We want a tracked cleaning robot for hotels, schools and clubs with pools up to 25 m long and 4 m deep. Their caretakers now spend an hour a day with a pole. It should clean floor, walls and waterline and find its own way round. It should sweep a path of at least 230 mm at 10 m a minute or better. The filter has to hold 5 litres of water and leaves, a 50 N load, and catch dust down to 70 micron. One person empties it at the pool's edge, with no tools and without touching the dirt.

It has to fit the space in the service van: 520 long, 480 wide and 330 mm high, ready to travel, and no more than 15 kg. It runs on our existing poolside box, which gives 30 V DC and 150 W and trips above that. Our four-core floating cable comes with its angled end fitting. Everything live must be IP68. People will drag it out full of water, so the carrying point must take 200 N, and so must the cable's end, because they'll haul on that too. Anything left open will get a 20 N push at its edge. No finger may reach anything that spins fast.

Plan on 6,000 a year. It's a mid-priced professional machine: cost matters, but a robot that comes back costs us more. We're a plastics and rubber moulder. We can pay for proper tools, but assembly is by hand with screwdrivers, and I don't want parts going to a drill or a mill after moulding unless there's no other way.

The designer's answer:

**What the pool asks for**

The hard case is the wall. On the floor almost anything drives. On a wall the machine must be pressed against the tiles and carried upward, with only its weight in water to help or hinder. So I want it nearly weightless. Six closed-cell foam floats sit high in the hull, in nose, shoulders, track units and lid. I estimate that they leave about 7 N of weight under water, to be checked in a tank.

The other loads are plain: 200 N on the handle, 200 N on the cable fitting, 50 N on the filter, and 4 m of water, which is 39 kPa on anything that must stay dry.

**Pump: upright, flat or leaning**

A propeller pump suits a large flow at low pressure. An upright one presses well on a wall, but does nothing to carry the robot up it. From the motor's back to the outlet the pump is 201 mm long, so upright its 82 mm duct would also stand in the filter's room. A flat pump pushes along the wall but not against it. I lean it 33° above the horizontal, blowing rearward.

The blades climb 14 mm in a quarter turn, so 56 mm a turn. At 2,800 rpm, over 40 cm², that is 38 m³/h without slip. I count on 28 m³/h, or 7.8 L/s. Through the 76 mm outlet it leaves at 1.7 m/s and pushes with 13 N: 7 N into the wall and 11 N up it.

The price is paid in reverse on the floor. The tracks must then hold 11 N with about 14 N on them, which asks for a friction of 0.8. The pump has its own switch, so the controller can slow it while reversing.

The 73 mm propeller runs about 1.1 mm clear of its duct. Guard vanes 7.8 mm apart, tied by two cross vanes, keep fingers out, and the blades lie 60 mm inside the guard's face.

**Two motors for tracks and brushes**

A separate brush motor would need another shaft seal and more current, and there is none to spare. The pump takes 3.3 A and the two track motors 0.9 A each. That makes 5.1 A against the box's 5 A. So the brushes take their drive from the tracks, and the controller throttles the pump at 4.8 A.

Each side has one 42 mm gearmotor midway between its wheels. A 27-tooth pinion drives two 48-tooth wheels. Each of these turns a 17-tooth pinion inside a 97-tooth ring moulded into a track wheel. Driving one wheel alone would put the whole load on one small pinion. The front ring also turns the brush on its side.

The ratio is 48/27 × 97/17 = 10.1. From 200 rpm the wheels turn at 19.7 rpm, and at 594 mm of track a turn that is 0.195 m/s. The brushes turn at 112 rpm, so their tips move at 0.6 m/s and throw dirt back toward the inlet.

The rated 0.8 N m becomes 8.1 N m a side, say 7 after losses. A brush dragging with 0.5 N m takes 2.9 N m of it. The remaining 4 N m give over 40 N at each track, and the jet in reverse plus drag need under 20 N for both. Grip is the limit, not torque.

At the motor's 2 N m peak a small pinion sees 239 N if its partner carries nothing. Over 7 mm of shared face that is about 65 MPa at the tooth root, close to acetal's yield. Shared between the two it is half that. At rated torque one pinion alone sees 26 MPa. A jammed brush puts the whole peak on its own gear, so the motors' current limit must come down before release. The outer stem bearing, a 6902, carries about 0.6 kN at the peak, with the loads of both gears on the stem, against a static rating of about 2 kN.

All gears outside the motors are acetal, because they run in water, which would swell nylon. The EPDM track is moulded 0.5% short and stretched on. A rib inside it runs in a groove of each wheel, and there is no tensioner to seize.

**Getting the dirt out**

A filter that leaves through the underside means turning 13 kg over on wet tiles. I take it out through the top, under a lid that opens 92°. Water enters a 204 × 22 mm slot in the sole, rises up a channel, passes a rubber non-return flap and enters the basket. The basket has 150 micron polyester gauze, and an overlay clipped round it has 60 micron.

The channel is also the basket's door. A thumb on the yellow button frees its hook and it swings 113° on two pins at its foot, so the dirt can fall out untouched. The grip's bow stands behind its two screws, so the 50 N pull levers on them about the plate's front edge: 50 × 36.1/14.6 = 124 N, or 62 N each.

**One dry room**

Separate cans for three motors and a board would need sealed leads between them. I put them all in one case: three lip seals on shafts, a cord seal under sixteen screws, an O-ring under the pump cap and bonded washers under the motor screws. The rest of the hull floods.

At 4 m the main part of the case floor, 133 × 162 mm, carries 840 N, so it has ribs under the board. The supply enters by an M12 socket and the sensor lead by an M8, so they cannot be swapped. Each lead runs along its own side wall in four clips, 21 mm above the gears.

Six ultrasonic transducers look out of the front handle. The compass sits there too, far from the motors. Gyro and depth sensor are in the case.

**Making it**

At 6,000 a year moulds pay for nearly everything. Chassis, track frames and motor case are glass-filled polypropylene, for stiffness in water. Sunlit shells are ASA, the window is polycarbonate, and filter frames are plain polypropylene moulded over their gauze. Flaps and gauze are die-cut. Side slides mould the chassis's bearing seats, so nobody bores them.

Machining remains only on the drive shafts, which are turned from 316 and ground where the lips run. The slanting pump holes in the motor case lie across the mould's draw and would have to be drilled in a jig, so a slide along the pump's axis moulds them. Motors, bearings, shaft seals, sockets, transducers and screws are bought.

**Assembly and service**

The motor block is closed on the bench and raised into the chassis from below. Brushes and gears follow, then the cheeks and the two track units from outside. The body stands on its nose while its two leads are plugged in, then comes down. Duct, propeller and guard go in through the outlet, and come out the same way for service. The brush mats wrap round their cores and button on by hand.

**Check against the brief**

- Size: met, 466 × 432 × 297 mm with the lid shut, within 520 × 480 × 330.
- Mass: 13 kg planned against 15 kg, to be weighed with the larger filter.
- Path: met, 256 mm over both brushes, but a 14 mm strip between them is not brushed. That leaves 242 mm against 230. If suction misses the strip, the blades must reach over it.
- Speed: 11.7 m a minute at rated motor speed, against 10. The effect of the voltage lost in the floating cable has still to be worked out.
- Filter volume: missed. I estimate 3.3 L in the basket, and the channel holds nothing, as it is open at its foot. Before release basket, lid and hull must grow taller and wider within the van's space, with mass and floats worked out again.
- Filter load, 50 N: about 60 N on each grip screw, and more if the filter tilts in the hand. To be tested.
- Dust: missed. The 60 micron gauze is fine enough, but the door's lip has 0.15 mm of play and some dust can pass round it. That is twice 70 micron, so before release soft seals must close the door's joint and the gap between basket and overlay, the latter behind the 1.4 mm slits beside the overlay's catches. Their shape has to be worked out with the larger basket, and they must yield so lightly that the door still falls open. To be tested.
- Emptying: met as to tools, as latch, grip and button work by hand. Whether wet leaves always fall out by themselves is to be tested.
- Supply, 5 A: held to 4.8 A only by throttling the pump when both tracks work hard. Whether that acts before the box trips is to be tested.
- IP68 at 4 m: to be tested under pressure.
- Handle, 200 N: lifted straight up, the front two of its four screws take 200 × 49/59 = 166 N, or 83 N each, and the body's three nose screws about 71 N each if they share evenly. To be tested, with a forward pull too.
- Cable end, 200 N: the screw nearer the pull takes 200 × 44/64 = 138 N, or 206 N as the foot levers on its rear edge. To be tested.
- Push on the open lid: 20 N at 342 mm is 6.8 N m, or about 100 N on the stop of each hinge. To be tested, and so is the filter's open door.
- Fingers: guarded at the outlet and, with the filter out, by a slotted grille. To be checked with a test finger.
- Wall and waterline: to be tested, as flow and weight in water are estimates.
- Finding its own way: to be tested in pools of different shapes.
- No drilling or milling after moulding: met. The motor case's mould has a slide along the pump's axis for the slanting holes, which makes the tool dearer.
- Screwdrivers only: missed. Bearings, seals and pins need a press, three nuts a spanner, and some joints glue or a weld. You have to say whether your line can do these, or they must change.
- Returns: not shown. Gears, seals and motors need an endurance run.
- Cost: not costed. Moulds, pieces and assembly have to be priced before release.

The model doesn't have these changes yet: it still shows the 3.3 L basket with its lid and hull, the motors' 2.4 A limit, and no soft seals at the door's joint or the overlay.

Another weak spot still open is leakage. The suction room is closed by gaps of about 0.6 mm between mouldings, with no gaskets. That keeps assembly simple and costs some suction at the inlet. The loss must be measured, and gaskets fitted if it leaves dirt behind.

design.py (build123d, millimetres) builds the pieces and their assembly, and ends with product, the parts list, where each made piece names the folder of its shop programs. Its other words: bodies: what moves as one, the first standing still; joins: how the copies of a body hold; joints: a tree, each at 0 in the pose drawn; holds_by: the pair that keeps a setting, or hand, or load; stops: copies that meet at the end of a range; couples: gears, screws, belts and cables; springs: their two ends; cables: drawn only; order: each copy with the way it comes from, and how far; show: about six seconds of the product at work; comes_out: pulls right out; digs: goes into the ground; limbs: a latch, tab or flap that bends as part of its piece; carries: the load of its use; yearly: how many are made in a year; spec: the ratings, loads, sizes and flows of such a product; drives: what moves each axis; tools: tool points with their payload. Part 1 of 4:

FILE: design.py
"""X runs across, y to the rear, z up. Shells are drawn where they sit with the lid shut and the canister home;
gears, wheels and shafts are drawn along z, which becomes x; pump parts along z, which becomes the pump's axis."""
import functools
from math import acos, asin, atan2, cos, degrees, pi, radians, sin, sqrt, tan

from build123d import *


# ---------------------------------------------------------------- general
WALL, THIN, DRAFT = 3, 2.5, 0.6
PILOT, CLEAR, BOSS = 3.2, 4.4, 8.4  # for 4 mm thread-forming screws
SMALL_PILOT, SMALL_CLEAR, SMALL_BOSS = 2.3, 3.2, 6.4  # for 2.9 mm screws
SEAT_GRIP, GAP = 0.08, 0.6  # interference of a moulded bearing seat; gap where two mouldings close the suction room
CUT, KEEP = Mode.SUBTRACT, Mode.INTERSECT
SIDES = (1, -1)
UP, DOWN, OUT, IN = (0, 0, 1), (0, 0, -1), (1, 0, 0), (-1, 0, 0)

# ---------------------------------------------------------------- running gear
WHEEL_Y, AXLE_Z = 132, 101
TRACK_X, TRACK_WIDTH, TRACK_IN, TRACK_OUT = 166, 41.5, 94.5, 98
TREAD_RIBS, WHEEL_COGS, STRAIGHT_COGS, COG = 64, 63, 28, 2.5
TRACK_GRIP = 1.4  # the free loop is drawn so far into each wheel: it is stretched on by 0.5%
KEEL_X, KEEL_R, KEEL_HALF, KEEL_PLAY = 182.5, 88, (2.2, 1.3), 0.3  # guide rib inside the track: middle, crest, half width at root and crest
MODULE, FACE, BACKLASH = 1.75, 8, 0.2
PINION_TEETH, SMALL_TEETH = 27, 17
IDLER_TEETH, RING_TEETH = 48, 97
RING_REACH = MODULE * (RING_TEETH - SMALL_TEETH) / 2
IDLER_REACH = MODULE * (IDLER_TEETH + PINION_TEETH) / 2
IDLER_DIP, BRUSH_DIP = 4, 47  # degrees below the line of the axles
IDLER_Y, IDLER_Z = WHEEL_Y - RING_REACH * cos(radians(IDLER_DIP)), AXLE_Z - RING_REACH * sin(radians(IDLER_DIP))
MOTOR_Z = IDLER_Z - sqrt(IDLER_REACH**2 - IDLER_Y**2)
BRUSH_Y, BRUSH_Z = -WHEEL_Y - RING_REACH * cos(radians(BRUSH_DIP)), AXLE_Z - RING_REACH * sin(radians(BRUSH_DIP))
STEMS = [(IDLER_Y, IDLER_Z), (-IDLER_Y, IDLER_Z), (BRUSH_Y, BRUSH_Z)]
GEAR_X, HUB_X, STEM_BEARING_X, SMALL_GEAR_X, RING_X, WHEEL_BEARING_X = 128, 145, 158, 169, 170, 181
STEM_BEARING, HUB_BEARING, WHEEL_BEARING, SHAFT_BEARING = (15, 28, 7), (15, 24, 5), (25, 47, 12), (10, 19, 5)  # 6902, 6802, 6005, 6800
HEX, HEX_DEPTH, HEX_RELIEF, COUPLER_X = 12, 8, 0.3, 139
KEEPERS = [tuple(Vector(y, z) + (Vector(WHEEL_Y * y / abs(y), AXLE_Z) - Vector(y, z)) * 17.6 / RING_REACH)[:2] for y, z in STEMS]  # a screw and washer over each stem bearing
BRUSH_IN, BRUSH_OUT, BRUSH_R, BLADE_ROWS = 7, 128, 52, 24  # the blades reach 2.2 below the tracks, and bend on the floor
CORE_R, MAT_GRIP = (23.6, 22.4), 0.5  # a mat is drawn as it is moulded, so much smaller in radius than on its core
MAT_SEAM, STUD_D, STUD_Y, STUDS = 1, 4, 4.2, (28, 68, 106)  # the mat's seam, and the studs that button it to its core
MODULE_WALL = 3.5  # frames and side covers
DISH_X, WEB_X, COVER_X, COVER_R = 152, 161.8, 208.5, 96.5
MODULE_SCREWS = [(y, AXLE_Z + rise) for y in (-45, 45) for rise in (-56, 56)]
AXLES, AXLE_WASHER = [(-WHEEL_Y, AXLE_Z), (WHEEL_Y, AXLE_Z)], (4.3, 30, 1.5)
RAIL, HOOK_Y, HOOK_HALF, HOOK_X, FLOAT_X = (84, 87.5), 70, 6, 192, 207

# ---------------------------------------------------------------- chassis and motor block
SOLE_Z, FLOOR_Z, SIDE_X, NOSE_Z, SKIRT_Z, TAIL_Y = 16, 19, 144.5, 136, 194, 197
BAY = [(-140.3, SOLE_Z), (140.3, SOLE_Z), (142.3, 206), (-142.3, 206)]
BRUSH_ROOM = [(-240, 10), (-126.3, 10), (-127, 74, 54), (-213, 160), (-240, 160)]
ARCH = [(-141.8, 8), (141.8, 8), (140.6, NOSE_Z - WALL, 30), (-140.6, NOSE_Z - WALL, 30)]
SIDE_WALL = [(-214, SOLE_Z, 52), (164, SOLE_Z, 25), (166, 200), (90, 200), (66, 180), (-140, 180, 20), (-168, 162, 20), (-176, 103), (-210.3, 103), (-210.5, 89), (-214, 89)]
INLET = (102, -114, -92)  # half width, front, rear
TRAY_SCREWS = [(131, -46), (131, 50), (131, 130)]
DOWEL_D, TRAY_DOWEL, CASE_DOWEL = 5, (131, 38), (115.5, 0)  # pegs of the tray that set the centres of the first gear stage
LEAD_X, LEAD_Z, CLAMP_Z, CLAMPS, SUPPLY_D, LEAD_D = 136.8, 165, 155, (-115, -60, 10, 80), 7, 4  # P-clips hold both leads above the gears
NOSE_SCREWS, PILLAR, PILLAR_Z = [(55, -185), (-55, -185), (-72.5, -188.5)], (100, 112), 93
PLATE_SCREWS = (-204, -193)
TRAY_LINE = [(-58, SOLE_Z), (192, SOLE_Z, 42), (TAIL_Y, SKIRT_Z), (TAIL_Y, 260), (-58, 260)]
CASE_PLAN = [(108, -28, 5), (108, 28, 5), (66.5, 28, 14), (66.5, 134, 5)]
FLANGE_Z, BAY_Z, BOARD_Z, MOTOR_X, MOTOR_D, MOTOR_LENGTH, MOTOR_BOLTS = 21.4, 66, 26, 104, 42, 84, 17.5
CASE_SCREWS = [(40, -35.5), (90, -35.5), (115.5, -19), (115.5, 19), (90, 35.5), (74, 75), (74, 120), (35, 141.5)]
BOARD, BOARD_Y, BOARD_SCREW = (110, 84), 76, (50, 37)
MOTOR_PLUG, LEAD_PLUG, DEPTH_PLUG = (25, -35), (21, -2), (35, 34)  # on the board
SOCKET, DEPTH_SENSOR, DESICCANT = (49, 62), (-49, 110), [(-30, -15, 4), (30, -15, 4), (30, 15, 4), (-30, 15, 4)]
PORTHOLES = [(-SOCKET[0], SOCKET[1], 12), (*SOCKET, 8), (*DEPTH_SENSOR, 12)]  # M12 x 1 of the supply, M8 x 1 of the sensor lead, M12 x 1 of the depth sensor
SHAFT_X, SHAFT_HEAD, SHAFT_END, SHAFT_D, SHAFT_HEAD_D = 104.5, 11, 34.5, 10, 12  # lengths from the shaft's inner end
SLOT_WIDTH, SLOT_DEPTH, PIN_D, PIN_AT, CLIP_AT, CLIP_D, CLIP_WIDTH, SHAFT_CHAMFER = 4.1, 8, 3, 25.3, 31.6, 8, 1.1, 0.5
MOTOR_SHAFT_D, SHAFT_BORE = 8, 3  # the round of the gearmotor's shaft enters the drive shaft so far and centres it
PUMP_LEAN, PUMP_Z = 33, 54
PUMP = Plane((0, 0, PUMP_Z), x_dir=(1, 0, 0), z_dir=(0, cos(radians(PUMP_LEAN)), sin(radians(PUMP_LEAN))))
PUMP_FACE, PUMP_D, PUMP_LENGTH, PUMP_BOLTS, PUMP_SHAFT = 132, 57, 86, 19, 44  # along the pump's axis
CAP, CAP_R, PUMP_SPIGOT, PUMP_BOLT_HOLE, O_RING = 4.5, 31, 20, 4.3, (46, 2)
PUMP_PILOT, PUMP_BOLT_TURNS, DUCT_SEAT, DUCT_SLOT = (16, 2.8), (45, 135, 225, 315), 1, 0.6
FLOOR_SLOT, FINGER = (4.9, 151), (35.5, 38, 20)  # the pump's shaft passes the slot; a finger of the cap then shuts it
DUCT_FOOT, DUCT_MOUTH, DUCT_END, DUCT_R, DUCT_BOLTS = 150, 163, 245, 41, 25.5
GUARD_THICK, GUARD_CATCH, GUARD_HALF, VANE_PITCH, CROSS_VANE = 2, 235, 3.5, 9.4, 12.5
PROP_HUB, PROP_BLADE, PROP_RISE, PROP_SWEEP, PROP_THICK, PROP_R = 150, 171, 14, 90, 2, 36.4
ROLLER = (102, 209, SKIRT_Z)

# ---------------------------------------------------------------- body, cheeks and handle
DECK = [(-126, 211.4), (25, 240, 600), (172, 244)]
BODY_LINE = [(-240, 100), (-240, NOSE_Z + WALL), (-164, NOSE_Z + WALL), (-161, 168, 8), (-151, 179, 8), (-150, 202, 4), (-126.5, 202), *DECK, (TAIL_Y - 1, 215, 10), (TAIL_Y + 0.2, 100)]
BODY_PLAN = [(30, -223), (68, -220.5), (106, -212), (122, -177), (129, -146), (131.5, -126), (131.5, 0), (150, 50), (158, 87), (146, 200)]
SHOULDER_FACETS = [((158, 87, 205), (146, 195, 218), (143, 62, 238)), ((131.5, 0, 236.5), (158, 87, 205), (143, 62, 238))]
TUB = [(40, -137), (124.4, -126, 8), (124.4, 40, 200), (108, 160, 8)]
TUB_FLOOR_Z, PIT_Z = 108, 43
TUB_FLOOR = [(-160, PIT_Z), (-38, PIT_Z), (-35, TUB_FLOOR_Z, 33), (180, TUB_FLOOR_Z), (180, 300), (-160, 300)]
PIT_HOLE = [(97.5, -82), (97.5, -79.5), (104.5, -79.5), (104.5, -82), (110.8, -82), (110.8, -120.8, 11)]
GRILLE_Y, GRILLE_SCREW, GRILLE_PITCH, GRILLE_SLOT, SADDLE_Y = (75, 154.4), (53, 115), 10.5, 6.2, 155
DECK_VENTS, VENT_D = [(131, 28), (124, 165)], 2.5
CHEEK_X, LIP_R = 150, 83
CHEEK_NOSE = [(190, 2.4, 104, 0.2), (174, 2.6, 104, 0.2), (162, 6, 104, 0.2), (152, 12, 104, -0.8), (138, 17, 112, -0.5), (116, 23.5, 122, 1.5), (96, 31, 130, 2.5)]  # angle, reach, x, bulge
CHEEK_SIDE = [(-100, 34, 129, 3.2), (-66, 40, 129, 3.4), (-33, 46.5, 129, 3.5), (0, 53, 129, 3.5), (27, 56.5, 130, 3.5), (52, 58, 131, 3.5)]  # y, rise, x, bulge
CHEEK_SCREWS = [(-150, 166.5), (-20, 173), (25, 173)]
TRIM_SCREWS = [(141, -45, 209), (142, 10, 211.5)]
TRIM_ROWS = [(134, [(-116, 200, 2), (66, 200, 2), (62, 219, 4), (5, 226, 60), (-114, 210.5, 4)]),
             (164, [(-105, 202.8, 2), (36, 202.8, 2), (34, 220, 4), (-5, 218.5, 60), (-100, 210.5, 4)]),
             (169, [(-100, 203.4, 2), (27, 203.4, 2), (26, 218, 4), (-5, 216.5, 60), (-96, 209.6, 3)])]
HANDLE_ROWS = [(38, (-227, -225, 174), (-196, 179), (-160, 203)), (66, (-224, -221.5, 173), (-194, 180.5), (-160, 204)), (80, (-222.5, -219, 170), (-190, 189), (-159, 208)),
               (94, (-220, -215.5, 167), (-187, 197), (-157, 211)), (138, (-202, -193, 167), (-172, 195), (-147, 210.5))]  # x, front, arm, top
HANDLE_PLAN = [(104, -240), (110, -218), (118, -203), (127, -177), (134, -143), (97, -156)]
HANDLE_WELL = [(75, -205, 13), (92, -165), (96, -130)]
HANDLE_Z, PORT_Z, CORNER_PORT_Z = NOSE_Z + WALL, 161, 153
PORTS = [(17.5, -226, PORT_Z, 4, 16), (53, -224, PORT_Z, 14, 16), (103, -219.5, CORNER_PORT_Z, 28, 16)]  # x, y, z, fan, diameter
HANDLE_SCREWS = [(35, -215, 161), (112, -156, 194)]
ELBOW_Y, ELBOW_FOOT, ELBOW_TAIL = -171.5, 5, (-82, 153)
ELBOW_SCREWS = [(-26, ELBOW_Y), (-90, ELBOW_Y)]  # one on each side of the cable's pull
BAR_Z, BAR_RECESS = 163, 9  # lower edge of the bar's back, and how far the fingers reach under it
SENSOR = Plane((107.5, -195.5, 182), x_dir=(0.91, 0.07, -0.405), z_dir=(0.32, -0.74, 0.591))
SENSOR_PLAN = [(-10.5, -24, 3), (10.5, -13, 4), (10.5, 24, 3), (-10.5, 13, 4)]
SENSOR_WINDOW = [(-10.6, -21), (-7.6, -22.6), (10.6, -13.1), (10.6, 21), (7.6, 22.6), (-10.6, 13.1)]
SENSOR_SEAT, SENSOR_WALL = 6.6, 2
SENSOR_LEAD, SENSOR_PADS = (2, 12), [(-5, -15.5), (-2.5, -14), (0, -12.5), (2.5, -11), (5, -9.5), (5, -6.5)]
LANES = [(-209.9, z) for z in (168, 166.5, 165)] + [(-208.4, z) for z in (165, 166.5, 168)]  # of the transducers' leads in the bar

# ---------------------------------------------------------------- lid
HINGE_Y, HINGE_Z, LID_OPEN, LID_RANGE = 168, 210, 86, 92
LID_LINE = [(-180, 218), (-140, 240, 150), (-57, 262, 400), (60, 271, 900), (175, 267)]
LID_BOW_Z = -215
LID_PLAN = [(45, -165, 200), (97, -155.5), (134, -142.5, 2), (131.2, -126), (131.2, 0), (145, 56, 20), (122, 166, 6), (40, 168)]
LID_SKIRT = [(128.4, -200), (128.4, -125), (128.6, 0), (142.3, 56, 18), (119.9, 163.6, 4), (40, 165.4)]
LID_WALL = [(25.6, -139.8), (40, -139.8), (130, -128), (130, -124.8), (40, -136.6), (25.6, -136.6)]
LID_RIM = [(-200, 30), (-200, 213.2), (-117, 213.2), (25, 240.1, 600), (120, 242.8), (163, 244.5), (200, 244.5), (200, 30)]
HOOD_ROWS = [(-180, 104, 210, 80, 215, 220), (-160, 104, 221.5, 78, 229, 235.5), (-130, 108, 233, 75, 246, 252), (-90, 112, 243, 72, 264, 270),
             (-30, 115, 253, 70, 282, 288), (20, 116, 257, 70, 289, 295), (84, 116, 259, 70, 291, 297)]  # y, edge x and z, shoulder x and z, crown
HOOD_PLAN = [(42, -174, 180), (97, -158.5, 3), (108, -72, 200), (110, 58, 3), (72, 76)]
WINDOW_PLAN, WINDOW_TOP, WINDOW_SLIDE = [(68, -60, 6), (68, 56, 6)], 294.5, 3.4
WINDOW_FLANGE, WINDOW_RIB = [(74, -62), (107, -77, 4), (110, 58, 2), (75, 69)], [(74.6, 66.4), (107.4, 56), (108.1, 58.3), (75, 68.8)]
WINDOW_TABS, TAB_HALF = [(24, -65, 253.3), (98, -76, 240.6)], 2.6  # middle, tip and underside of the tabs that slide into the lid's lugs
HALF_TUBE, LID_MARK = (90, -122, 221, 13), (63, 78, 86)
HOLD_DOWN, HOLD_DOWN_PLAY = (-127.5, -114, 218, 1.8), 0.4  # front, rear, foot and thickness of the rib in each half tube
LID_FLOAT = [(70, -62), (70, 56), (102, 56), (102, -40), (97, -90), (86, -136), (34, -136), (34, -108), (16, -79)]
LID_LOUVRES, LOUVRE_PITCH, HOOD_SPINE = (86, 98, 80), 7, [(1.6, -116), (4.4, -48), (4.4, 44), (2.4, 52)]
HOOD_SCREW, BYPASS_SCREW = (84, -149, 216.5), (64, 102, 251)
BYPASS_LINE = [(70, 275), (70, 248), (104, 240, 10), (130, 246), (130, 275)]
VALVE_PEGS, VALVE_PEG, VALVE_SIZE = (-39, -13, 13, 39), 2.6, (104, 3, 10.4, 1)  # width, length behind and ahead of the pegs, thickness
VALVE = Plane((0, 116.6, 244.96), x_dir=OUT, z_dir=(0, -6, 26))
WINDOW_SCREWS = [(62, 62, 260), (0, 62, 264), (-62, 62, 260)]
ARM_X, ARM_PAD_Z, ARM_TAB, ARM_SCREWS, HINGE_HOLE = (84, 99), 248, 3.4, (84, 96), 4.92
BLOCK_X, BLOCK_Z, BLOCK_SCREW_Y = (80.5, 102.5), 197, 181.5
ROOF_R, ROOF_EDGE = 34.2, -4  # the lid's rear edge sweeps close over the roof of a hinge block, whose edge stops the arm
LATCH_Y, LATCH_Z, LATCH_SWING, LATCH_HALF, LATCH_REST_Z, TAIL_Z, TAIL_END = -118, 238, 15, 25, 233.5, 235.5, -86
SPRING_Y, SPRING_LENGTH, LEDGE_Y, SILL_Z = -97, 19.5, -143.5, 207.3
LATCH_WELL = [(LATCH_HALF + 1, -157), (LATCH_HALF + 1, -108), (13, -82)]

# ---------------------------------------------------------------- canister
LIFT, CANISTER_OUT = 112, 160
GUIDE_X, TONGUE_X, GUIDE_Z, PLAY = 118.2, 121.2, (184, 214), 0.25
CHANNEL_HALF, CHANNEL_Y, BACK_Y, FLANGE_Y, COLLAR_Y = 110, -85, -82.5, -77, -61
VISOR_TOP = [(-122, 216.6), (-93, 225.5)]
CHANNEL_LINE = [(CHANNEL_Y + 10, 0), (-120, 0), (-120, 210.5, 20), (-99, 211), (-99, 213), (-122, 213.4), *VISOR_TOP, (-91, 229), (CHANNEL_Y + 10, 229.4)]
CHANNEL_ROOM = [(CHANNEL_Y + 12, -2), (-117.5, -2), (-117.5, 208, 17.5), (-96.5, 208.5), (-96.5, 212.4), (CHANNEL_Y + 12, 212.8)]
VISOR_ROOM = [(CHANNEL_Y + 12, 215), (-112, 215.6), (-112, 217), (-91, 223.4), (-89, 226.5), (CHANNEL_Y + 12, 227)]
CHANNEL_MARK = (87.5, 114.5, 125.5)
DOOR_Y, DOOR_Z, DOOR_PIN, KNUCKLE_R, DOOR_HALF, EAR_X = -80.5, 50.5, 4, 4.5, 115.4, 115.7  # the channel is the basket's door, hinged at its foot
SPIGOT, SPIGOT_PLAY = 5, 0.15  # the door's lip enters the basket's mouth all round
CHANNEL_SCREWS = [(101, 40), (101, 150)]
BUTTON = Plane((0, -107, 227), x_dir=(1, 0, 0), z_dir=(0, -sin(radians(8)), cos(radians(8))))
BUTTON_R, BUTTON_STEM, BUTTON_SWING = 15, 5, 3.6
TONGUE_HALF, TONGUE_ROOT, TONGUE_END, SLIT = 10, (-125, 222), -75.5, 1.2
HOOK = [(-81, 229), (-81.45, 231.5), (-80, 231.5), (TONGUE_END, 228.6)]  # its face is square to the tongue's pull
YOKE_Z, YOKE_PLAY, NOTCH_Z = (229.5, 232.3), 0.1, 223.4
GUIDE_Y = BACK_Y + THIN / 2
FLAP_PEGS, FLAP_HOLE, FLAP_THICK, FLAP_Z, PORT = (-70, 0, 70), 3.8, 1.5, 207, (85, 166, 200)
BASKET_LINE = [(-100, 56), (-60, 57), (-28, 104, 70), (45, 150, 400), (140, 201, 6), (140, 208, 0.5), (40, 219.5, 900), (-100, 223)]
BASKET_PLAN = [(118.6, -100), (117.6, COLLAR_Y), (78, 129, 8)]
OVERLAY_WALL, MESH, NEST, BASKET_EDGE = 2, 0.4, 2.7, 6.5
LUG = [(BACK_Y + 1, 170), (-107, 170.4, 2), (-107, 199, 2), (-97, 199.5, 6), (-88, 208, 8), (-86, 217, 3), (BACK_Y + 1, 217.4)]
LUG_BLOCK, CATCH_Z, CATCH_SLITS = (-106.5, -89, 172.5, 197.5), (154, 178), (146, 186)
TAIL_TAB = (38, 123, 146, 206.5)  # half width, root, tip, underside
TOP_WINDOWS = [[(-29, -24), (29, -24), (24, 116), (-24, 116)], [(45, -20), (97, -20), (70, 116), (37, 116)], [(-45, -20), (-97, -20), (-70, 116), (-37, 116)]]
SIDE_WINDOWS = [[(-56, 180), (92, 184), (118, 200), (40, 209.5), (-56, 212.5)], [(-56, 170), (-56, 84), (-30, 114), (70, 174)]]
FLOOR_WINDOWS = [[(a, y0), (b, y0), (b * k, y1), (a * k, y1)] for y0, y1, k, half in ((-24, 30, 0.89, 98), (40, 108, 0.83, 85)) for a, b in ((-half, -half * 0.42), (-half * 0.3, half * 0.3), (half * 0.42, half))]
MESH_PLAN = [(105.4, -46), (71.6, 119)]
ROOF_MESH = [(-100, 150), (140, 150), BASKET_LINE[5][:2], *BASKET_LINE[6:]], [(-27, 200), (119, 200), (119, 230), (-27, 230)]  # the line that it follows, and its extent
FLOOR_MESH = [*BASKET_LINE[1:4], BASKET_LINE[4][:2], (140, 260), (-60, 260)], [(-34, 79), (111, 79), (111, 199), (-50, 199), (-50, 89.9)]
SIDE_MESH = [(-58.5, 77.5), (-28.5, 112), (71, 171.5), (93, 182), (120.5, 198.5), (120.5, 202), (40, 212), (-58.5, 215)]
FINE, COARSE = OVERLAY_WALL, NEST + 2  # each mesh lies flush with the inside of its frame
GRIP_Z, GRIP_FOOT, GRIP_SCREW = 224, 3, (49, -65)
DOOR_STOP = Vector(BASKET_LINE[1]) - Vector(DOOR_Y, DOOR_Z)
DOOR_RANGE = round(90 + degrees(atan2(DOOR_STOP.Y, DOOR_STOP.X) + asin((DOOR_Y - BACK_Y) / DOOR_STOP.length)), 1)


# ---------------------------------------------------------------- sketches and plain bodies
def outline(points, axis="z", at=0, grow=0):
    """A closed outline square to an axis, through corners (u, v) or (u, v, radius), moved outward by grow."""
    spot = lambda p: Vector({"x": (at, p.X, p.Y), "y": (p.X, at, p.Y), "z": (p.X, p.Y, at)}[axis])
    flat = [Vector(p[0], p[1]) for p in points]
    sense = 1 if sum(a.cross(b).Z for a, b in zip(flat, flat[1:] + flat[:1])) > 0 else -1
    corners = []
    for k, p in enumerate(flat):
        a, b = (p - flat[k - 1]).normalized(), (flat[(k + 1) % len(flat)] - p).normalized()
        tip = p + Vector(a.Y + b.Y, -a.X - b.X) * (sense * grow / (1 + a.dot(b)))
        if len(points[k]) == 2:
            corners.append([spot(tip)])
            continue
        r, half = max(points[k][2] + (grow if a.cross(b).Z * sense > 0 else -grow), 0.4), acos(a.dot(b)) / 2
        corners.append([spot(q) for q in (tip - a * r * tan(half), tip + (b - a).normalized() * r * (1 / cos(half) - 1), tip + b * r * tan(half))])
    edges = []
    for corner, after in zip(corners, corners[1:] + corners[:1]):
        if len(corner) == 3:
            edges.append(Edge.make_three_point_arc(*corner))
        edges.append(Edge.make_line(corner[-1], after[0]))
    return Wire(edges)


def sketch(points, axis="z", at=0, grow=0):
    return Face(outline(points, axis, at, grow))


def prism(points, axis, start, end, draft=0, grow=0):
    """An outline drawn out along an axis; it shrinks from start to end by the draft."""
    if not draft:
        return Solid.extrude(sketch(points, axis, start, grow), Vector([(end - start) * (k == axis) for k in "xyz"]))
    return Solid.make_loft([outline(points, axis, start, grow), outline(points, axis, end, grow - abs(end - start) * tan(radians(draft)))], True)


def rect(u0, u1, v0, v1, *r):
    return [(u0, v0, *r), (u1, v0, *r), (u1, v1, *r), (u0, v1, *r)]


def whole(half):
    """Both sides of an outline that is given for +x."""
    return [*half, *[(-p[0], *p[1:]) for p in half[::-1]]]


def block(x0, x1, y0, y1, z0, z1, draft=0):
    return prism(rect(x0, x1, y0, y1), "z", z0, z1, draft)


def peg(at, way, d, length, draft=0):
    """A round pin, boss or hole, d across where it starts."""
    plane = Plane(at, z_dir=way)
    return Solid.make_cone(d / 2, d / 2 - length * tan(radians(draft)), length, plane) if draft else Solid.make_cylinder(d / 2, length, plane)


def turned(profile, at=(0, 0, 0), way=UP):
    """A profile of (radius, height) turned about an axis."""
    return Solid.revolve(sketch(profile, "y"), 360, Axis.Z).moved(Plane(at, z_dir=way).location)


def pair(*solids):
    return [*solids, *[s.mirror(Plane.YZ) for s in solids]]


def both(spots):
    return [(side * p[0], *p[1:]) for side in SIDES for p in spots]


def polar(r, angle):
    return r * cos(radians(angle)), r * sin(radians(angle))


def hexagon(across):
    return [polar(across / sqrt(3), 60 * k) for k in range(6)]


def teeth(count, z, tip=1, root=1.25, thin=BACKLASH):
    """Involute spur teeth of 20 degrees, the first on +x."""
    pitch = MODULE * count / 2
    base, outer, inner = pitch * cos(radians(20)), pitch + tip * MODULE, pitch - root * MODULE
    involute = lambda r: tan(acos(base / r)) - acos(base / r)
    half = lambda r: degrees((pi * MODULE / 2 - thin) / (2 * pitch) + involute(pitch) - involute(max(r, base)))
    foot, edges = max(base, inner), []
    for k in range(count):
        at = lambda r, side, n=k: Vector(*polar(r, 360 * n / count + side * half(r)), z)
        edges += [Edge.make_line(at(inner, -1), at(foot, -1))] if foot > inner else []
        edges += [Edge.make_three_point_arc(at(foot, -1), at(pitch, -1), at(outer, -1)), Edge.make_line(at(outer, -1), at(outer, 1)),
                  Edge.make_three_point_arc(at(outer, 1), at(pitch, 1), at(foot, 1))]
        edges += [Edge.make_line(at(foot, 1), at(inner, 1))] if foot > inner else []
        edges += [Edge.make_line(at(inner, 1), at(inner, -1, k + 1))]
    return Face(Wire(edges))


def mirrored(shape):
    with BuildPart() as other:
        add(shape)
        mirror(about=Plane.YZ, mode=Mode.REPLACE)
    return other.part


def barrel(r, start, end, depth=150):
    """Round above the pump's axis, with flanks that spread downward."""
    flank = r + depth * tan(radians(1.5))
    return prism([(-flank, depth), (flank, depth), (r - 0.8, -r, r - 1), (0.8 - r, -r, r - 1)], "z", start, end).moved(PUMP.location)


# ---------------------------------------------------------------- chassis
def brush_hood(grow):
    return prism(BRUSH_ROOM, "x", -150, 150, grow=grow) & prism(ARCH, "y", -250, -100, grow=grow)


def dowel_hole(x, y, z):
    """Close along the robot, and free across it."""
    r = DOWEL_D / 2 + 0.04
    return prism(rect(x - r - 0.4, x + r + 0.4, y - r, y + r, 2), "z", z, z + WALL)


def make_chassis():
    lip = prism(SIDE_WALL, "x", SIDE_X, CHEEK_X, 1) - prism(SIDE_WALL, "x", SIDE_X - 1, CHEEK_X + 1, -1, -WALL)
    half, front, rear = INLET
    with BuildPart() as chassis:
        add(prism(BRUSH_ROOM, "x", -150, 150, grow=WALL) & prism(whole([(SIDE_X, SOLE_Z), (SIDE_X, NOSE_Z, 33)]), "y", -250, -100))
        add(prism([(-214, SOLE_Z, 52), (-100, SOLE_Z), (-100, 140), (-209.8, 140), *SIDE_WALL[-3:]], "x", -150, 150), mode=KEEP)
        add(pair(prism(SIDE_WALL, "x", 139, SIDE_X) - prism(BAY, "y", -250, 250)))
        extrude(sketch(rect(-141, 141, -125, -60), at=SOLE_Z), WALL, dir=UP)  # sole
        add(brush_hood(0), mode=CUT)
        add(pair(lip & block(140, 160, -220, -140, 0, 86)))
        add(prism(rect(-half - 2, half + 2, front - 2, rear + 2, 5), "z", FLOOR_Z, FLOOR_Z + 8, 2))  # collar of the inlet
        add(prism(rect(-half, half, front, rear, 3), "z", SOLE_Z - 1, FLOOR_Z + 9, 2, 0.2), mode=CUT)
        add(pair(block(123, 141, -60, -32, FLOOR_Z, FLOOR_Z + WALL), block(123, 141, 32, 140, FLOOR_Z, FLOOR_Z + WALL), block(123, 141, -64, -60, FLOOR_Z - 1, FLOOR_Z + WALL)))
        add([peg((x, y, FLOOR_Z + 1), UP, BOSS, 12, DRAFT) for x, y in both(TRAY_SCREWS)])
        add([peg((x, y, NOSE_Z), DOWN, BOSS + 0.6, 15, DRAFT) for x, y in NOSE_SCREWS])
        add(block(-20, 20, -152.8, -149.2, 99, 140, DRAFT))  # blade for the nose float
        for y in (-WHEEL_Y, WHEEL_Y):  # ribbed bosses that carry the track module
            tube = turned([(23.2, 0), (26, 0), (25.7, 24.5), (23.5, 24.5)], (SIDE_X, y, AXLE_Z), OUT)
            core = turned([(13, 0), (15.6, 0), (15.3, 24.5), (13.3, 24.5)], (SIDE_X, y, AXLE_Z), OUT)
            ribs = [block(14.5, 24.5, -1, 1, 0, 24, DRAFT).moved(Plane((SIDE_X, y, AXLE_Z), z_dir=OUT).location * Rot(Z=45 * k + 22.5)) for k in range(8)]
            add(pair(tube.fuse(core, *ribs)))
        bore, seat, width = STEM_BEARING
        r, face = (seat - SEAT_GRIP) / 2, STEM_BEARING_X + width
        for (y, z), keeper in zip(STEMS, KEEPERS):
            add(pair(peg((SIDE_X, y, z), OUT, 33.2, face - SIDE_X, DRAFT), peg((SIDE_X, *keeper), OUT, 7.6, face - SIDE_X, DRAFT)))
            inner, seated = (HUB_BEARING[1] - SEAT_GRIP) / 2, HUB_X - STEM_BEARING_X
            way_in = [(0, -20), (12.2, -20), (12.5, 0)] if y == BRUSH_Y else [(0, -20), (10.6, -20), (10.7, seated), (inner, seated), (inner, seated + HUB_BEARING[2] - 0.5), (12.6, seated + HUB_BEARING[2]), (12.8, 0)]
            add(pair(turned([*way_in, (r, 0), (r, width - 0.5), (r + 0.5, width), (0, width)], (STEM_BEARING_X, y, z), OUT), peg((face, *keeper), IN, SMALL_PILOT + 0.1, face - SIDE_X + 1, 0.5)), mode=CUT)
        add(pair(*[peg((SIDE_X, y, z), OUT, BOSS + 0.8, WEB_X - SIDE_X, DRAFT) for y, z in MODULE_SCREWS]))
        add(pair(*[peg((WEB_X, y, z), IN, PILOT + 0.1, 16, DRAFT) for y, z in MODULE_SCREWS], *[peg((138, y, z), OUT, CLEAR, 7) for y, z in CHEEK_SCREWS]), mode=CUT)
        add([peg((x, y, FLOOR_Z), UP, PILOT, 10.5) for x, y in both(TRAY_SCREWS)] + [peg((x, y, NOSE_Z), DOWN, PILOT, 12.5) for x, y in NOSE_SCREWS], mode=CUT)
        add([peg((0, y, NOSE_Z + 1), DOWN, CLEAR, 5) for y in PLATE_SCREWS], mode=CUT)
        add(pair(*[peg((SIDE_X, y, CLAMP_Z), OUT, SMALL_BOSS, 6, DRAFT) for y in CLAMPS]))
        add(pair(*[peg((SIDE_X + 6, y, CLAMP_Z), IN, SMALL_PILOT + 0.1, 10, 0.5) for y in CLAMPS], dowel_hole(*TRAY_DOWEL, FLOOR_Z)), mode=CUT)
    return chassis.part


# ---------------------------------------------------------------- body
def beyond(a, b, c, grow):
    """All that lies outside the facet through three points."""
    normal = (Vector(b) - a).cross(Vector(c) - a).normalized()
    normal *= 1 if normal.X > 0 else -1
    return block(-400, 400, -400, 400, grow, 200).moved(Plane(a, z_dir=normal).location)


@functools.cache
def body_skin(grow):
    """The body's outside; with grow below zero the room under it, which is open at the sides ahead of the shoulders."""
    plan = whole(BODY_PLAN if grow >= 0 else [(150, -235), (150, 8), (138.5, 19), *BODY_PLAN[-3:]])
    skin = prism(BODY_LINE, "x", -170, 170, grow=grow) & prism(plan, "z", 90, 260, DRAFT, grow + 1.25)
    upper, forward = (beyond(*facet, grow) for facet in SHOULDER_FACETS)
    return skin.cut(*pair(upper, forward & block(100, 200, 20, 250, 80, 300) if grow < 0 else forward & block(100, 200, 0, 250, 80, 300)))


def tub_walls(grow):
    return prism(whole(TUB), "z", 260, 35, 0.8, grow + 0.14)


@functools.cache
def tub(grow):
    """The suction room; at the front its pit follows the brush hood."""
    return (tub_walls(grow) & prism(TUB_FLOOR, "x", -140, 140, grow=grow)) - prism(BRUSH_ROOM, "x", -150, 150, grow=5.7 - grow * 2.2 / WALL)


def outlet():
    """The arch over the duct, behind the tub."""
    return barrel(DUCT_R + GAP, 150, 290) - tub_walls(0)


def cradle(r, start):
    """Round below the pump's axis, with flanks that spread upward."""
    return barrel(r, start, 290).moved(PUMP.location * Rot(Z=180) * PUMP.location.inverse())


def pit_lead_in():
    return prism([(-82, PIT_Z - 2), (-80, PIT_Z), (-90, PIT_Z), (-90, PIT_Z - 2)], "x", -110.8, 110.8)


def hook_slots():
    return pair(block(LATCH_HALF - 4.4, LATCH_HALF + 0.6, LEDGE_Y, -130, 186.5, 230, -DRAFT))


def under_deck(lift):
    return prism([(-200, 30), (-200, 197.4 + lift), *[(p[0], p[1] + lift, *p[2:]) for p in DECK[1:]], (200, 244.8 + lift), (200, 30)], "x", -180, 180)


def tower(x, y, z, grow=0):
    return peg((x, y, z + min(grow, 0)), DOWN, 14 + 2 * grow, z - NOSE_Z, -1)


def hinge_pocket(grow):
    return block(BLOCK_X[0] - 0.2 - grow, BLOCK_X[1] + 0.2 + grow, 150, 187 + grow, BLOCK_Z - grow, 260, -DRAFT)


def make_body():
    skin, room = body_skin(0), body_skin(-WALL)
    (x, y, z), (slot, end), notch = ROLLER, FLOOR_SLOT, LATCH_HALF + 0.7
    with BuildPart() as body:
        add(skin)
        add([room, block(-200, 200, -100, 250, 80, SKIRT_Z), block(-200, 200, -250, -90, 80, NOSE_Z)], mode=CUT)
        add((tub(WALL) & under_deck(-1)) - block(-200, 200, -200, -120, 201, 260))
        add(prism(whole(TUB), "z", 200, 260, DRAFT, 2.8) & under_deck(4) - under_deck(-1).cut(block(-200, 200, -210, -120, 200.5, 260)))  # rim
        add(pair(hinge_pocket(WALL) & skin))
        add([tub(0), *pair(hinge_pocket(0))], mode=CUT)
        add([prism(whole(PIT_HOLE), "z", PIT_Z - 8, PIT_Z), pit_lead_in()], mode=CUT)  # the channel passes down to the inlet
        add([block(-37.8, 37.8, 95, 137.2, TUB_FLOOR_Z - 1, 90, DRAFT), block(-slot - WALL, slot + WALL, 135, end + WALL, TUB_FLOOR_Z - 1, 95, DRAFT)])  # skirts round the pump motor's barrel and the cap's finger
        add([barrel(33 + GAP, 0, 220, 190) & block(-60, 60, 0, 134.3, 60, 120, DRAFT), block(-slot, slot, 130, end, 85, 120, DRAFT), outlet()], mode=CUT)
        add((tub_walls(0) & block(-47, 47, SADDLE_Y, 170, TUB_FLOOR_Z - 1, 157, 0.8)) - cradle(DUCT_R + GAP, DUCT_MOUTH - GAP))  # saddle under the duct
        add(pair(prism([(LEDGE_Y + 0.2, 199.5), (LEDGE_Y + 0.2, 197), (LEDGE_Y - 2.7, 199), (LEDGE_Y - 2.7, 199.5)], "x", LATCH_HALF - 4.4, LATCH_HALF + 0.6)))  # lips, square to the latch's pull
        add([block(-notch - 2.8, notch + 2.8, LEDGE_Y - 2.8, LEDGE_Y, 201, SILL_Z, DRAFT), *pair(block(notch, notch + 2.8, LEDGE_Y - 2.8, -138, 201, 215, DRAFT) & under_deck(4))])  # the latch's web shuts behind this sill
        add([block(-notch, notch, LEDGE_Y, -130, 202, 230, -DRAFT), *hook_slots()], mode=CUT)
        add(pair(block(86, 88.6, -200, -179, NOSE_Z + 1, 159, DRAFT)))
        add([tower(*p) - room for p in both(HANDLE_SCREWS)])
        add([tower(*p, -THIN) for p in both(HANDLE_SCREWS)] + [peg(p, DOWN, CLEAR, 5) for p in both(HANDLE_SCREWS)], mode=CUT)
        extrude(sketch(rect(-17, 48, -199, -167, 4), at=NOSE_Z - 1), 5, dir=UP, mode=CUT)  # drain of the well
        extrude(sketch(rect(-6, 6, -210, -198), at=NOSE_Z - 1), 5, dir=UP, mode=CUT)
        add([peg((*p, 230), UP, VENT_D, 20, -DRAFT) for p in both(DECK_VENTS)], mode=CUT)  # air leaves the shoulders
        add([peg((*p, NOSE_Z + 1), DOWN, BOSS, 9.5, DRAFT) for p in ELBOW_SCREWS])
        add([peg((*p, HANDLE_Z), DOWN, PILOT + 0.1, 12, DRAFT) for p in ELBOW_SCREWS], mode=CUT)
        add([peg((*p, TUB_FLOOR_Z - 2), DOWN, BOSS, TUB_FLOOR_Z - 2 - PILLAR_Z, DRAFT) for p in both([PILLAR])] + [peg((*p, TUB_FLOOR_Z - 2), DOWN, SMALL_BOSS, 8, DRAFT) for p in both([GRILLE_SCREW])])
        add(pair(block(127.5, 130.7, 126, 144, 241.5, 195, DRAFT)))  # blades for the shoulder floats
        add(pair(*[prism([(TAIL_Y - 2, z), (y + 6, z), (y + 5.8, z + 5), (TAIL_Y - 2, z + 11)], "x", x + s * 6.4, x + s * 9.2) for s in SIDES]))  # ears of the rollers
        add(pair(peg((x - 10, y, z), OUT, 5.4, 20)), mode=CUT)
        add([peg((*p, PILLAR_Z), UP, PILOT, 12) for p in both([PILLAR])] + [peg((*p, TUB_FLOOR_Z), DOWN, SMALL_PILOT, 8.5) for p in both([GRILLE_SCREW])], mode=CUT)
        add([peg((*p, NOSE_Z), UP, CLEAR, WALL) for p in NOSE_SCREWS] + pair(peg((sum(BLOCK_X) / 2, BLOCK_SCREW_Y, BLOCK_Z), DOWN, CLEAR, WALL)), mode=CUT)
    return body.part


def make_canister_guide():
    """A slotted shoe on the tub's wall, in which the basket's flange runs."""
    low, high = GUIDE_Z
    slot = THIN / 2 + PLAY
    with BuildPart() as guide:
        add(prism(rect(-4.6, 4.6, low, high, 1.5), "x", 125, GUIDE_X + PLAY, 1))
        add(tub(0).moved(Pos(Y=-GUIDE_Y)), mode=KEEP)
        add(prism(whole([(slot, low - 1), (slot, high - 8), (slot + 1.8, high + 1)]), "x", GUIDE_X, TONGUE_X + PLAY), mode=CUT)
    return guide.part


# ---------------------------------------------------------------- cheeks and shoulder trims
def cheek_loft(outer, inner=None):
    """The cheek between two depths under its skin; without the second, all that lies inboard of the first."""
    rows = [(Vector(0, -WHEEL_Y, AXLE_Z) + Vector(0, *polar(LIP_R, a)), Vector(0, *polar(1, a)), *rest) for a, *rest in CHEEK_NOSE]
    rows += [(Vector(0, y, AXLE_Z + LIP_R), Vector(UP), *rest) for y, *rest in CHEEK_SIDE]
    sections = []
    for lip, way, reach, x, bulge in rows:
        slant = Vector(reach, CHEEK_X - x).normalized()  # the skin's normal: along x, along way

        def side(depth):
            at = lambda u, t: lip + way * t + Vector(u, 0, 0)
            mid = bulge - depth
            return [at(CHEEK_X - depth, -20), at(CHEEK_X - depth, -depth * slant.Y / (1 + slant.X)), at((CHEEK_X + x) / 2 + slant.X * mid, reach / 2 + slant.Y * mid), at(x - slant.X * depth, reach - slant.Y * depth)]

        a = side(outer)
        edges = [Edge.make_line(*a[:2]), Edge.make_spline(a[1:], parameters=[0, 0.5, 1])]
        if inner:
            b = side(inner)[::-1]
            edges += [Edge.make_line(a[3], b[0]), Edge.make_spline(b[:3], parameters=[0, 0.5, 1]), Edge.make_line(*b[2:]), Edge.make_line(b[3], a[0])]
        else:
            b = [Vector(90, p.Y, p.Z) for p in (a[3], a[0])]
            edges += [Edge.make_line(a[3], b[0]), Edge.make_line(*b), Edge.make_line(b[1], a[0])]
        sections.append(Wire(edges))
    return Solid.make_loft(sections)


def hull_plan(gap):
    """Handle and body, seen from above."""
    return prism(whole([*HANDLE_PLAN[:-1], (132, -125), *BODY_PLAN[6:]]), "z", 133, 260, grow=gap)


@functools.cache
def make_right_cheek():
    with BuildPart() as cheek:
        add(cheek_loft(0, THIN))
        add(hull_plan(0.5) - block(120, 200, -10, 250, 100, SKIRT_Z - 1), mode=CUT)
        add([prism(whole([(134, 20), (132.5, 137, 32)]), "y", -250, -190), block(0, 200, -250, -150, 0, 90), block(0, 200, 50, 100, 100, 300)], mode=CUT)
        bead = sketch([(LIP_R - 4, CHEEK_X - 1), (LIP_R - 0.6, CHEEK_X - 1), (LIP_R - 0.8, CHEEK_X + 1), (LIP_R - 1.4, CHEEK_X + 1.6), (LIP_R - 3.2, CHEEK_X + 1.6), (LIP_R - 3.8, CHEEK_X + 1)], "y")
        add(Solid.revolve(bead, 95, Axis.Z).moved(Plane((0, -WHEEL_Y, AXLE_Z), x_dir=(0, 1, 0), z_dir=OUT).location * Rot(Z=92)))
        for y, z in CHEEK_SCREWS:
            add(turned([(0, 0), (BOSS / 2, 0), (BOSS / 2, 3), (BOSS / 2 - 0.2, 13.5), (0, 13.5)], (SIDE_X, y, z), OUT))
            add(peg((SIDE_X, y, z), OUT, PILOT + 0.1, 11, DRAFT), mode=CUT)
        for x, y, z in TRIM_SCREWS:
            add(peg((x - 3, y, z), OUT, 9.6, THIN + 3, 1))
            add([peg((x, y, z), IN, 6.6, 6, -1), peg((x + THIN, y, z), OUT, 7.4, 6, -1), peg((x, y, z), OUT, SMALL_CLEAR, THIN)], mode=CUT)
    return cheek.part


def make_left_cheek():
    return mirrored(make_right_cheek())


def trim_loft(grow):
    return Solid.make_loft([outline(points, "x", x + grow * share, grow) for (x, points), share in zip(TRIM_ROWS, (1, 0.4, 1))], True)


@functools.cache
def make_right_trim():
    with BuildPart() as trim:
        add(trim_loft(0))
        add([trim_loft(-2), cheek_loft(-0.3), hull_plan(0.8)], mode=CUT)
        for x, y, z in TRIM_SCREWS:
            add(peg((x + THIN, y, z), OUT, SMALL_BOSS - 0.6, 30, -DRAFT) & trim_loft(-1))
            add(peg((x + THIN, y, z), OUT, SMALL_PILOT + 0.1, 19, DRAFT), mode=CUT)
    return trim.part


def make_left_trim():
    return mirrored(make_right_trim())


# ---------------------------------------------------------------- handle and sensors
@functools.cache
def handle_skin(grow):
    rows = [(-x, *rest) for x, *rest in HANDLE_ROWS[::-1]] + HANDLE_ROWS
    return Solid.make_loft([outline([(foot, 130), (brow, high, 11), (*arm, 30), (*top, 30), (-135, top[1] + 3), (-135, 130)], "x", x, grow) for x, (foot, brow, high), arm, top in rows], True)


def handle_well(grow):
    return prism(whole(HANDLE_WELL), "z", 150, 225, -4, grow - 2)


def port_ways():
    """Centre of each port's face, the way it looks, and its size."""
    return [((x, y, z), (sin(radians(fan)) * (1 if x > 0 else -1), -cos(radians(fan)), 0), d) for x, y, z, fan, d in both(PORTS)]


def under_seam(gap):
    """Below the seam that runs through the ports."""
    return prism(whole([(140, 100), (140, CORNER_PORT_Z + gap), (84, CORNER_PORT_Z + gap), (74, PORT_Z + gap)]), "y", -250, -100)


@functools.cache
def handle_shell():
    with BuildPart() as shell:
        add(handle_skin(0))
        add(handle_skin(-THIN).fuse(block(-130, 130, -190, -130, 120, 150)) - (handle_well(THIN) & prism([(-215, BAR_Z), (-185, BAR_Z), (-150, 204), (-150, 230), (-215, 230)], "x", -120, 120)), mode=CUT)
        add(handle_well(0), mode=CUT)
        add(prism(whole(HANDLE_PLAN), "z", HANDLE_Z, 220, DRAFT), mode=KEEP)
        for at, way, d in port_ways()[2::3]:  # the corner ports stand proud
            seat = Plane(at, x_dir=UP, z_dir=way).location
            foot = HANDLE_Z - at[2]
            pad = prism([(foot, -12.8), (12.5, -12.4, 12), (12.5, 12.4, 12), (foot, 12.8)], "z", -9, 1) & prism([(foot, -10), (foot, 0.3), (13, -0.3), (13, -10)], "y", -13, 13)
            add(pad.moved(seat) - handle_skin(-1) & prism(whole(HANDLE_PLAN), "z", HANDLE_Z, 220, DRAFT))
            add((prism(rect(-10.3, 10.3, -14, -2.2), "x", foot, -3, 1) - peg((0, 0, 0), DOWN, d + 4.6, 15)).moved(seat) & prism(whole(HANDLE_PLAN), "z", HANDLE_Z, 220, DRAFT, -2), mode=CUT)
        add([peg(Vector(at) + Vector(way) * 4, -Vector(way), d + 0.2, 17) for at, way, d in port_ways()], mode=CUT)
    return shell.part


def make_handle():
    panel = [SENSOR.from_local_coords((x, y, 0)) for x, y, _ in SENSOR_PLAN]
    with BuildPart() as handle:
        add(handle_shell())
        add(under_seam(0), mode=CUT)
        for x, y, z in both(HANDLE_SCREWS):
            add(peg((x, y, z), UP, BOSS - 0.4, 25, -DRAFT) & handle_skin(-1))
            add(peg((x, y, z), UP, PILOT + 0.1, 11, DRAFT), mode=CUT)
        add([prism(SENSOR_WINDOW, "z", -14, 8).moved(SENSOR.location), prism(SENSOR_PLAN, "z", 0, 2, -56, 2.1).moved(SENSOR.location)], mode=CUT)
        add(prism([(-p.X, p.Y, 2.5) for p in panel], "z", 168, 210) - handle_skin(-0.25), mode=CUT)  # blank panel of the other arm
    return handle.part


def make_handle_lip():
    with BuildPart() as lip:
        add(handle_shell() & under_seam(0))
    return lip.part


def finger_room(grow):
    """The handle's well, carried on down to the deck and under the bar."""
    top = -2 + (BAR_Z - 150) * tan(radians(4)) + grow
    return Solid.make_loft([outline(whole(HANDLE_WELL), "z", HANDLE_Z + 0.2, top + BAR_RECESS), outline(whole(HANDLE_WELL), "z", BAR_Z, top)], True)


def make_handle_back():
    """Shuts the bar from behind, so that the fingers bear on a wall and the transducers' leads lie inside"""
    with BuildPart() as back:
        add(finger_room(THIN))
        add([finger_room(0), *[tower(*p, 0.1) for p in both(HANDLE_SCREWS[:1])]], mode=CUT)
        add(block(-85.7, 85.7, -230, -186, HANDLE_Z, BAR_Z, 1), mode=KEEP)
    return back.part

def make_sensor_case():
    with BuildPart() as case:
        add([prism(SENSOR_PLAN, "z", 0, -11, 1), prism(SENSOR_PLAN, "z", 0, 2.5, 15, 2)])
        add(prism(SENSOR_PLAN, "z", 2.5, 1.7, 20, -1.5), mode=CUT)
        add(prism(SENSOR_PLAN, "z", 1.7, 4, 20, -3.6))  # lens
        add([prism(SENSOR_PLAN, "z", -11, -SENSOR_SEAT, 1, 0.3 - SENSOR_WALL), prism(SENSOR_PLAN, "z", -SENSOR_SEAT, -0.3, 1, -0.6 - SENSOR_WALL), prism(SENSOR_PLAN, "z", -0.3, 2, 20, -5.2)], mode=CUT)
    return case.part


def make_sensor_board():
    with BuildPart() as board:
        extrude(sketch(SENSOR_PLAN, grow=-SENSOR_WALL), 1.6, dir=UP)
    return board.part


def make_potting():
    """Poured over the back of the board and round its leads; drawn clear of the solder tips"""
    back = -SENSOR_SEAT - 2.8
    with BuildPart() as resin:
        add(prism(SENSOR_PLAN, "z", -11, back, 1, 0.3 - SENSOR_WALL))
        add([peg((*p, back), DOWN, d, 3) for p, d in [(SENSOR_LEAD, 4), *[(pad, 1.2) for pad in SENSOR_PADS]]], mode=CUT)
    return resin.part


def make_transducer():
    with BuildPart() as transducer:
        revolve(sketch([(0, 0), (7.5, 0), (8, -0.5), (8, -11), (0, -11)], "y"), Axis.Z)
    return transducer.part


def make_cable_elbow():
    """The moulded end of the floating cable: foot, swivel cap and the cup that the cable leaves by."""
    (right, _), (left, _), (tail, high) = *ELBOW_SCREWS, ELBOW_TAIL
    with BuildPart() as elbow:
        extrude(sketch(rect(left - 6, right + 6, ELBOW_Y - 7, ELBOW_Y + 7, 4), at=HANDLE_Z), ELBOW_FOOT, dir=UP)
        add([peg((-70, -175, HANDLE_Z), UP, 18, 39), peg((tail, ELBOW_Y, high), OUT, 13, 30), block(-66, -36, -175, -166, HANDLE_Z, 158), turned([(0, 0), (15, 0), (15, 11, 4), (0, 11)], (-48, -164.5, 168), (0, -1, 0))])
        add([peg((-70, -175, HANDLE_Z + 31), UP, 12, 8), *[peg((*p, HANDLE_Z), UP, CLEAR, ELBOW_FOOT) for p in ELBOW_SCREWS]], mode=CUT)
    return elbow.part


# ---------------------------------------------------------------- floats, closed-cell foam
# They lie high and as far ahead as behind: under water the robot rights itself and sinks level onto its tracks.
def make_nose_float():
    with BuildPart() as foam:
        add(prism(rect(-120, 120, -160, -125, 3), "z", 112, 184, 1))
        add(prism(BODY_LINE, "x", -130, 130, grow=-WALL - GAP), mode=KEEP)
        add([tub_walls(WALL + GAP), block(-20, 20, -152.4, -149.6, 99, 141, DRAFT)], mode=CUT)
    return foam.part


@functools.cache
def make_right_float():
    with BuildPart() as foam:
        add(prism([(120, 56), (140.5, 56, 3), (140.5, 158, 3), (135, 164, 3), (135, 191, 3), (107.5, 191, 3), (107.5, 150)], "z", 172, 236, 1))
        add(body_skin(-WALL - GAP), mode=KEEP)
        add([tub_walls(WALL + GAP), block(127.9, 130.3, 126, 144, 241.5, 194, DRAFT)], mode=CUT)
    return foam.part


def make_left_float():
    return mirrored(make_right_float())


def make_track_float():
    """Fills the upper part of the waist between two wheels, pushed onto a blade of the frame; z = 0 is its outer face."""
    with BuildPart() as foam:
        add(prism(whole([(62, RAIL[0] - 0.5), (62, 74), (53, 64), (33, 18), (33, -18), (48, -54)]), "z", 0, -38, DRAFT))
        add(block(-1.3, 1.3, -25, 25, WEB_X + MODULE_WALL - FLOAT_X, HOOK_X + 1 - FLOAT_X, DRAFT), mode=CUT)
    return foam.part


def make_lid_float():
    """Lies round the window and the latch, squeezed between lid and hood."""
    with BuildPart() as foam:
        add(prism(whole(LID_FLOAT), "z", 225, 295, DRAFT))
        add(under_hood(THIN), mode=KEEP)
        add(under_lid(0), mode=CUT)
    return foam.part


# ---------------------------------------------------------------- motor block and pump
def case_ring(inner, outer, z0, z1):
    return prism(whole(CASE_PLAN), "z", z0, z1, grow=outer) - prism(whole(CASE_PLAN), "z", z0, z1, grow=inner)


def tray_skin(grow):
    return prism(TRAY_LINE, "x", -150, 150, grow=grow) & prism(rect(-140, 140, -70, 210), "z", SOLE_Z - 1, SKIRT_Z + 5, -DRAFT, grow)


def pillar(x, y, grow=0):
    return peg((x, y, PILLAR_Z + grow), DOWN, 15 + 2 * grow, PILLAR_Z - SOLE_Z + (0 if grow else -1), -1.5)


def board_screws():
    return [(x, BOARD_Y + s * y) for x, y in both([BOARD_SCREW]) for s in SIDES]


def make_tray():
    x, y, z = ROLLER
    with BuildPart() as tray:
        add(tray_skin(0))
        add([tray_skin(-WALL), block(-150, 150, -70, 220, SKIRT_Z, 270)], mode=CUT)
        add(prism(TRAY_LINE, "x", -150, 150, grow=-WALL) & block(-150, 150, -70, 164.8, 0, 270, -DRAFT), mode=CUT)
        add(block(-150, 150, -70, -50, FLOOR_Z, 270), mode=CUT)
        add([case_ring(-2.4, -0.4, FLOOR_Z, FLANGE_Z), case_ring(3.2, 5.1, FLOOR_Z, FLANGE_Z)])  # groove of the seal
        add([peg((*p, FLOOR_Z), UP, 8, FLANGE_Z - FLOOR_Z) for p in both(CASE_SCREWS)])
        for spot, top in ((TRAY_DOWEL, FLOOR_Z + WALL), (CASE_DOWEL, FLANGE_Z + WALL)):
            add(pair(turned([(0, FLOOR_Z - 1), (DOWEL_D / 2, FLOOR_Z - 1), (DOWEL_D / 2, top - 0.5), (DOWEL_D / 2 - 0.8, top + 1), (0, top + 1)], (*spot, 0))))
        add([peg((*p, FLOOR_Z), UP, SMALL_BOSS, BOARD_Z - FLOOR_Z, DRAFT) for p in board_screws()] + [pillar(*p) for p in both([PILLAR])])
        add([rib & tray_skin(-1) for rib in pair(block(48.6, 52.2, 173, 200, 20, 130, DRAFT), block(90, 94, 173, 186, 20, 96, DRAFT))])  # ribs
        add([block(-63, 63, y - 1.1, y + 1.1, FLOOR_Z, FLOOR_Z + 4.5, 1) for y in (BOARD_Y - 24, BOARD_Y, BOARD_Y + 24)])  # these carry 4 m of water
        add(prism(DESICCANT, "z", FLOOR_Z, FLOOR_Z + 6, DRAFT, 2) - prism(DESICCANT, "z", FLOOR_Z, FLOOR_Z + 6, grow=-0.5))
        add(pair(*[prism([(TAIL_Y - 2, z), (y + 6, z), (y + 5.8, z - 5), (TAIL_Y - 2, z - 11)], "x", x + s * 6.4, x + s * 9.2) for s in SIDES]))  # ears of the rollers
        add(pair(peg((x - 10, y, z), OUT, 5.4, 20)), mode=CUT)
        add(cradle(DUCT_R + 1.5, 170), mode=CUT)
        add([pillar(*p, -WALL) for p in both([PILLAR])] + [peg((*p, PILLAR_Z), DOWN, CLEAR, 4) for p in both([PILLAR])], mode=CUT)
        add([peg((*p, SOLE_Z), UP, CLEAR, 6) for p in both(CASE_SCREWS + TRAY_SCREWS)] + [peg((*p, BOARD_Z), DOWN, SMALL_PILOT, 8.6) for p in board_screws()], mode=CUT)
    return tray.part


@functools.cache
def case_skin(grow):
    """Tunnel of the traction motors, bay of the board and barrel of the pump motor."""
    with BuildPart() as skin:
        add([prism([(-29, 0), (29, 0), (27, MOTOR_Z + 27, 26.5), (-27, MOTOR_Z + 27, 26.5)], "x", -115, 115, grow=grow), block(-80, 80, 0, 150, 0, BAY_Z + grow), barrel(33 + grow, 22 - grow, PUMP_FACE + WALL + grow, 190)])
        add(prism(whole(CASE_PLAN), "z", FLANGE_Z + min(grow, 0), 180, DRAFT, grow), mode=KEEP)
    return skin.part


def on_pump(x, y, s):
    return PUMP.from_local_coords((x, y, s))


def make_motor_case():
    """A slide along the pump's axis moulds the holes under the pump cap"""
    seat = SHAFT_BEARING[1] - SEAT_GRIP
    shoulder = SHAFT_X + SHAFT_HEAD
    with BuildPart() as case:
        add(case_skin(0))
        add(prism(whole(CASE_PLAN), "z", FLANGE_Z, FLANGE_Z + WALL, grow=12))
        add([peg((*p, FLANGE_Z + WALL), UP, BOSS, 11, DRAFT) for p in both(CASE_SCREWS)])
        add(pair(peg((106, 0, MOTOR_Z), OUT, 24.6, 20, DRAFT), *[peg((105.5, 0, MOTOR_Z + s * MOTOR_BOLTS), OUT, 8, 2.5) for s in SIDES]))
        add(case_skin(-WALL), mode=CUT)
        add(pair(block(MOTOR_X, 106, -3, 3, MOTOR_Z - 21, MOTOR_Z + 25), *[block(MOTOR_X, 106, s * 15, s * 17.5, MOTOR_Z - 12, MOTOR_Z + 20) for s in SIDES]))  # pads of the motors
        add(pair(turned([(0, -14), (7.8, -14), (8, 0), (seat / 2, 0), (seat / 2, 10), (seat / 2 + 0.5, 10.5), (0, 10.5)], (shoulder, 0, MOTOR_Z), OUT),
                 *[peg((102, 0, MOTOR_Z + s * MOTOR_BOLTS), OUT, 3.3, 7) for s in SIDES]), mode=CUT)  # seats of bearing 6800 and seal 10 x 19
        add([peg((*p, FLANGE_Z), UP, PILOT + 0.1, 11.6, DRAFT) for p in both(CASE_SCREWS)] + [peg((x, y, BAY_Z), DOWN, d + 0.2, WALL) for x, y, d in PORTHOLES], mode=CUT)
        add(pair(dowel_hole(*CASE_DOWEL, FLANGE_Z)), mode=CUT)
        add([peg(at, -PUMP.z_dir, d, WALL, DRAFT) for at, d in pump_holes()], mode=CUT)
    return case.part


def pump_bolts():
    return [polar(PUMP_BOLTS, turn) for turn in PUMP_BOLT_TURNS]


def pump_holes():
    return [(on_pump(0, 0, PUMP_FACE + WALL), PUMP_SPIGOT), *[(on_pump(*p, PUMP_FACE + WALL), PUMP_BOLT_HOLE) for p in pump_bolts()]]


def make_pump_cap():
    """z = 0 lies on the motor case; groove for the O-ring; the seat for seal 8 x 16 is in line with the bore that grips the motor's pilot."""
    groove, top = O_RING[0] / 2, DUCT_FOOT + DUCT_SEAT - PUMP_FACE - WALL
    spigot, pilot, (near, far, reach), half = PUMP_SPIGOT / 2, PUMP_PILOT[0] / 2, FINGER, FLOOR_SLOT[0] - 0.5
    with BuildPart() as cap:
        revolve(sketch([(4.6, 0), (pilot - SEAT_GRIP / 2, 0), (pilot - SEAT_GRIP / 2, -2.3), (pilot + 0.4, -2.7), (spigot - 0.45, -2.7), (spigot - 0.1, -2.3), (spigot - 0.1, 0), (groove - 0.3, 0), (groove - 0.3, 1.5), (groove + 2.4, 1.5), (groove + 2.4, 0),
                        (CAP_R, 0), (CAP_R - 0.1, CAP), (10.8, CAP), (10.7, 8), (8.5, 8), (8, 7.5), (8, 2.5), (5, 2.5)], "y"), Axis.Z)
        add([peg((s * DUCT_BOLTS, 0, top), DOWN, BOSS - 0.2, top - CAP, -DRAFT) for s in SIDES])
        add([block(-half, half, CAP_R - 2, far, 0, WALL, DRAFT), block(-half, half, near, far, 0, reach, DRAFT)])
        add([peg((s * DUCT_BOLTS, 0, top), DOWN, PILOT + 0.1, 11.5, DRAFT) for s in SIDES] + [peg((*p, 0), UP, PUMP_BOLT_HOLE, CAP, -DRAFT) for p in pump_bolts()], mode=CUT)
    return cap.part
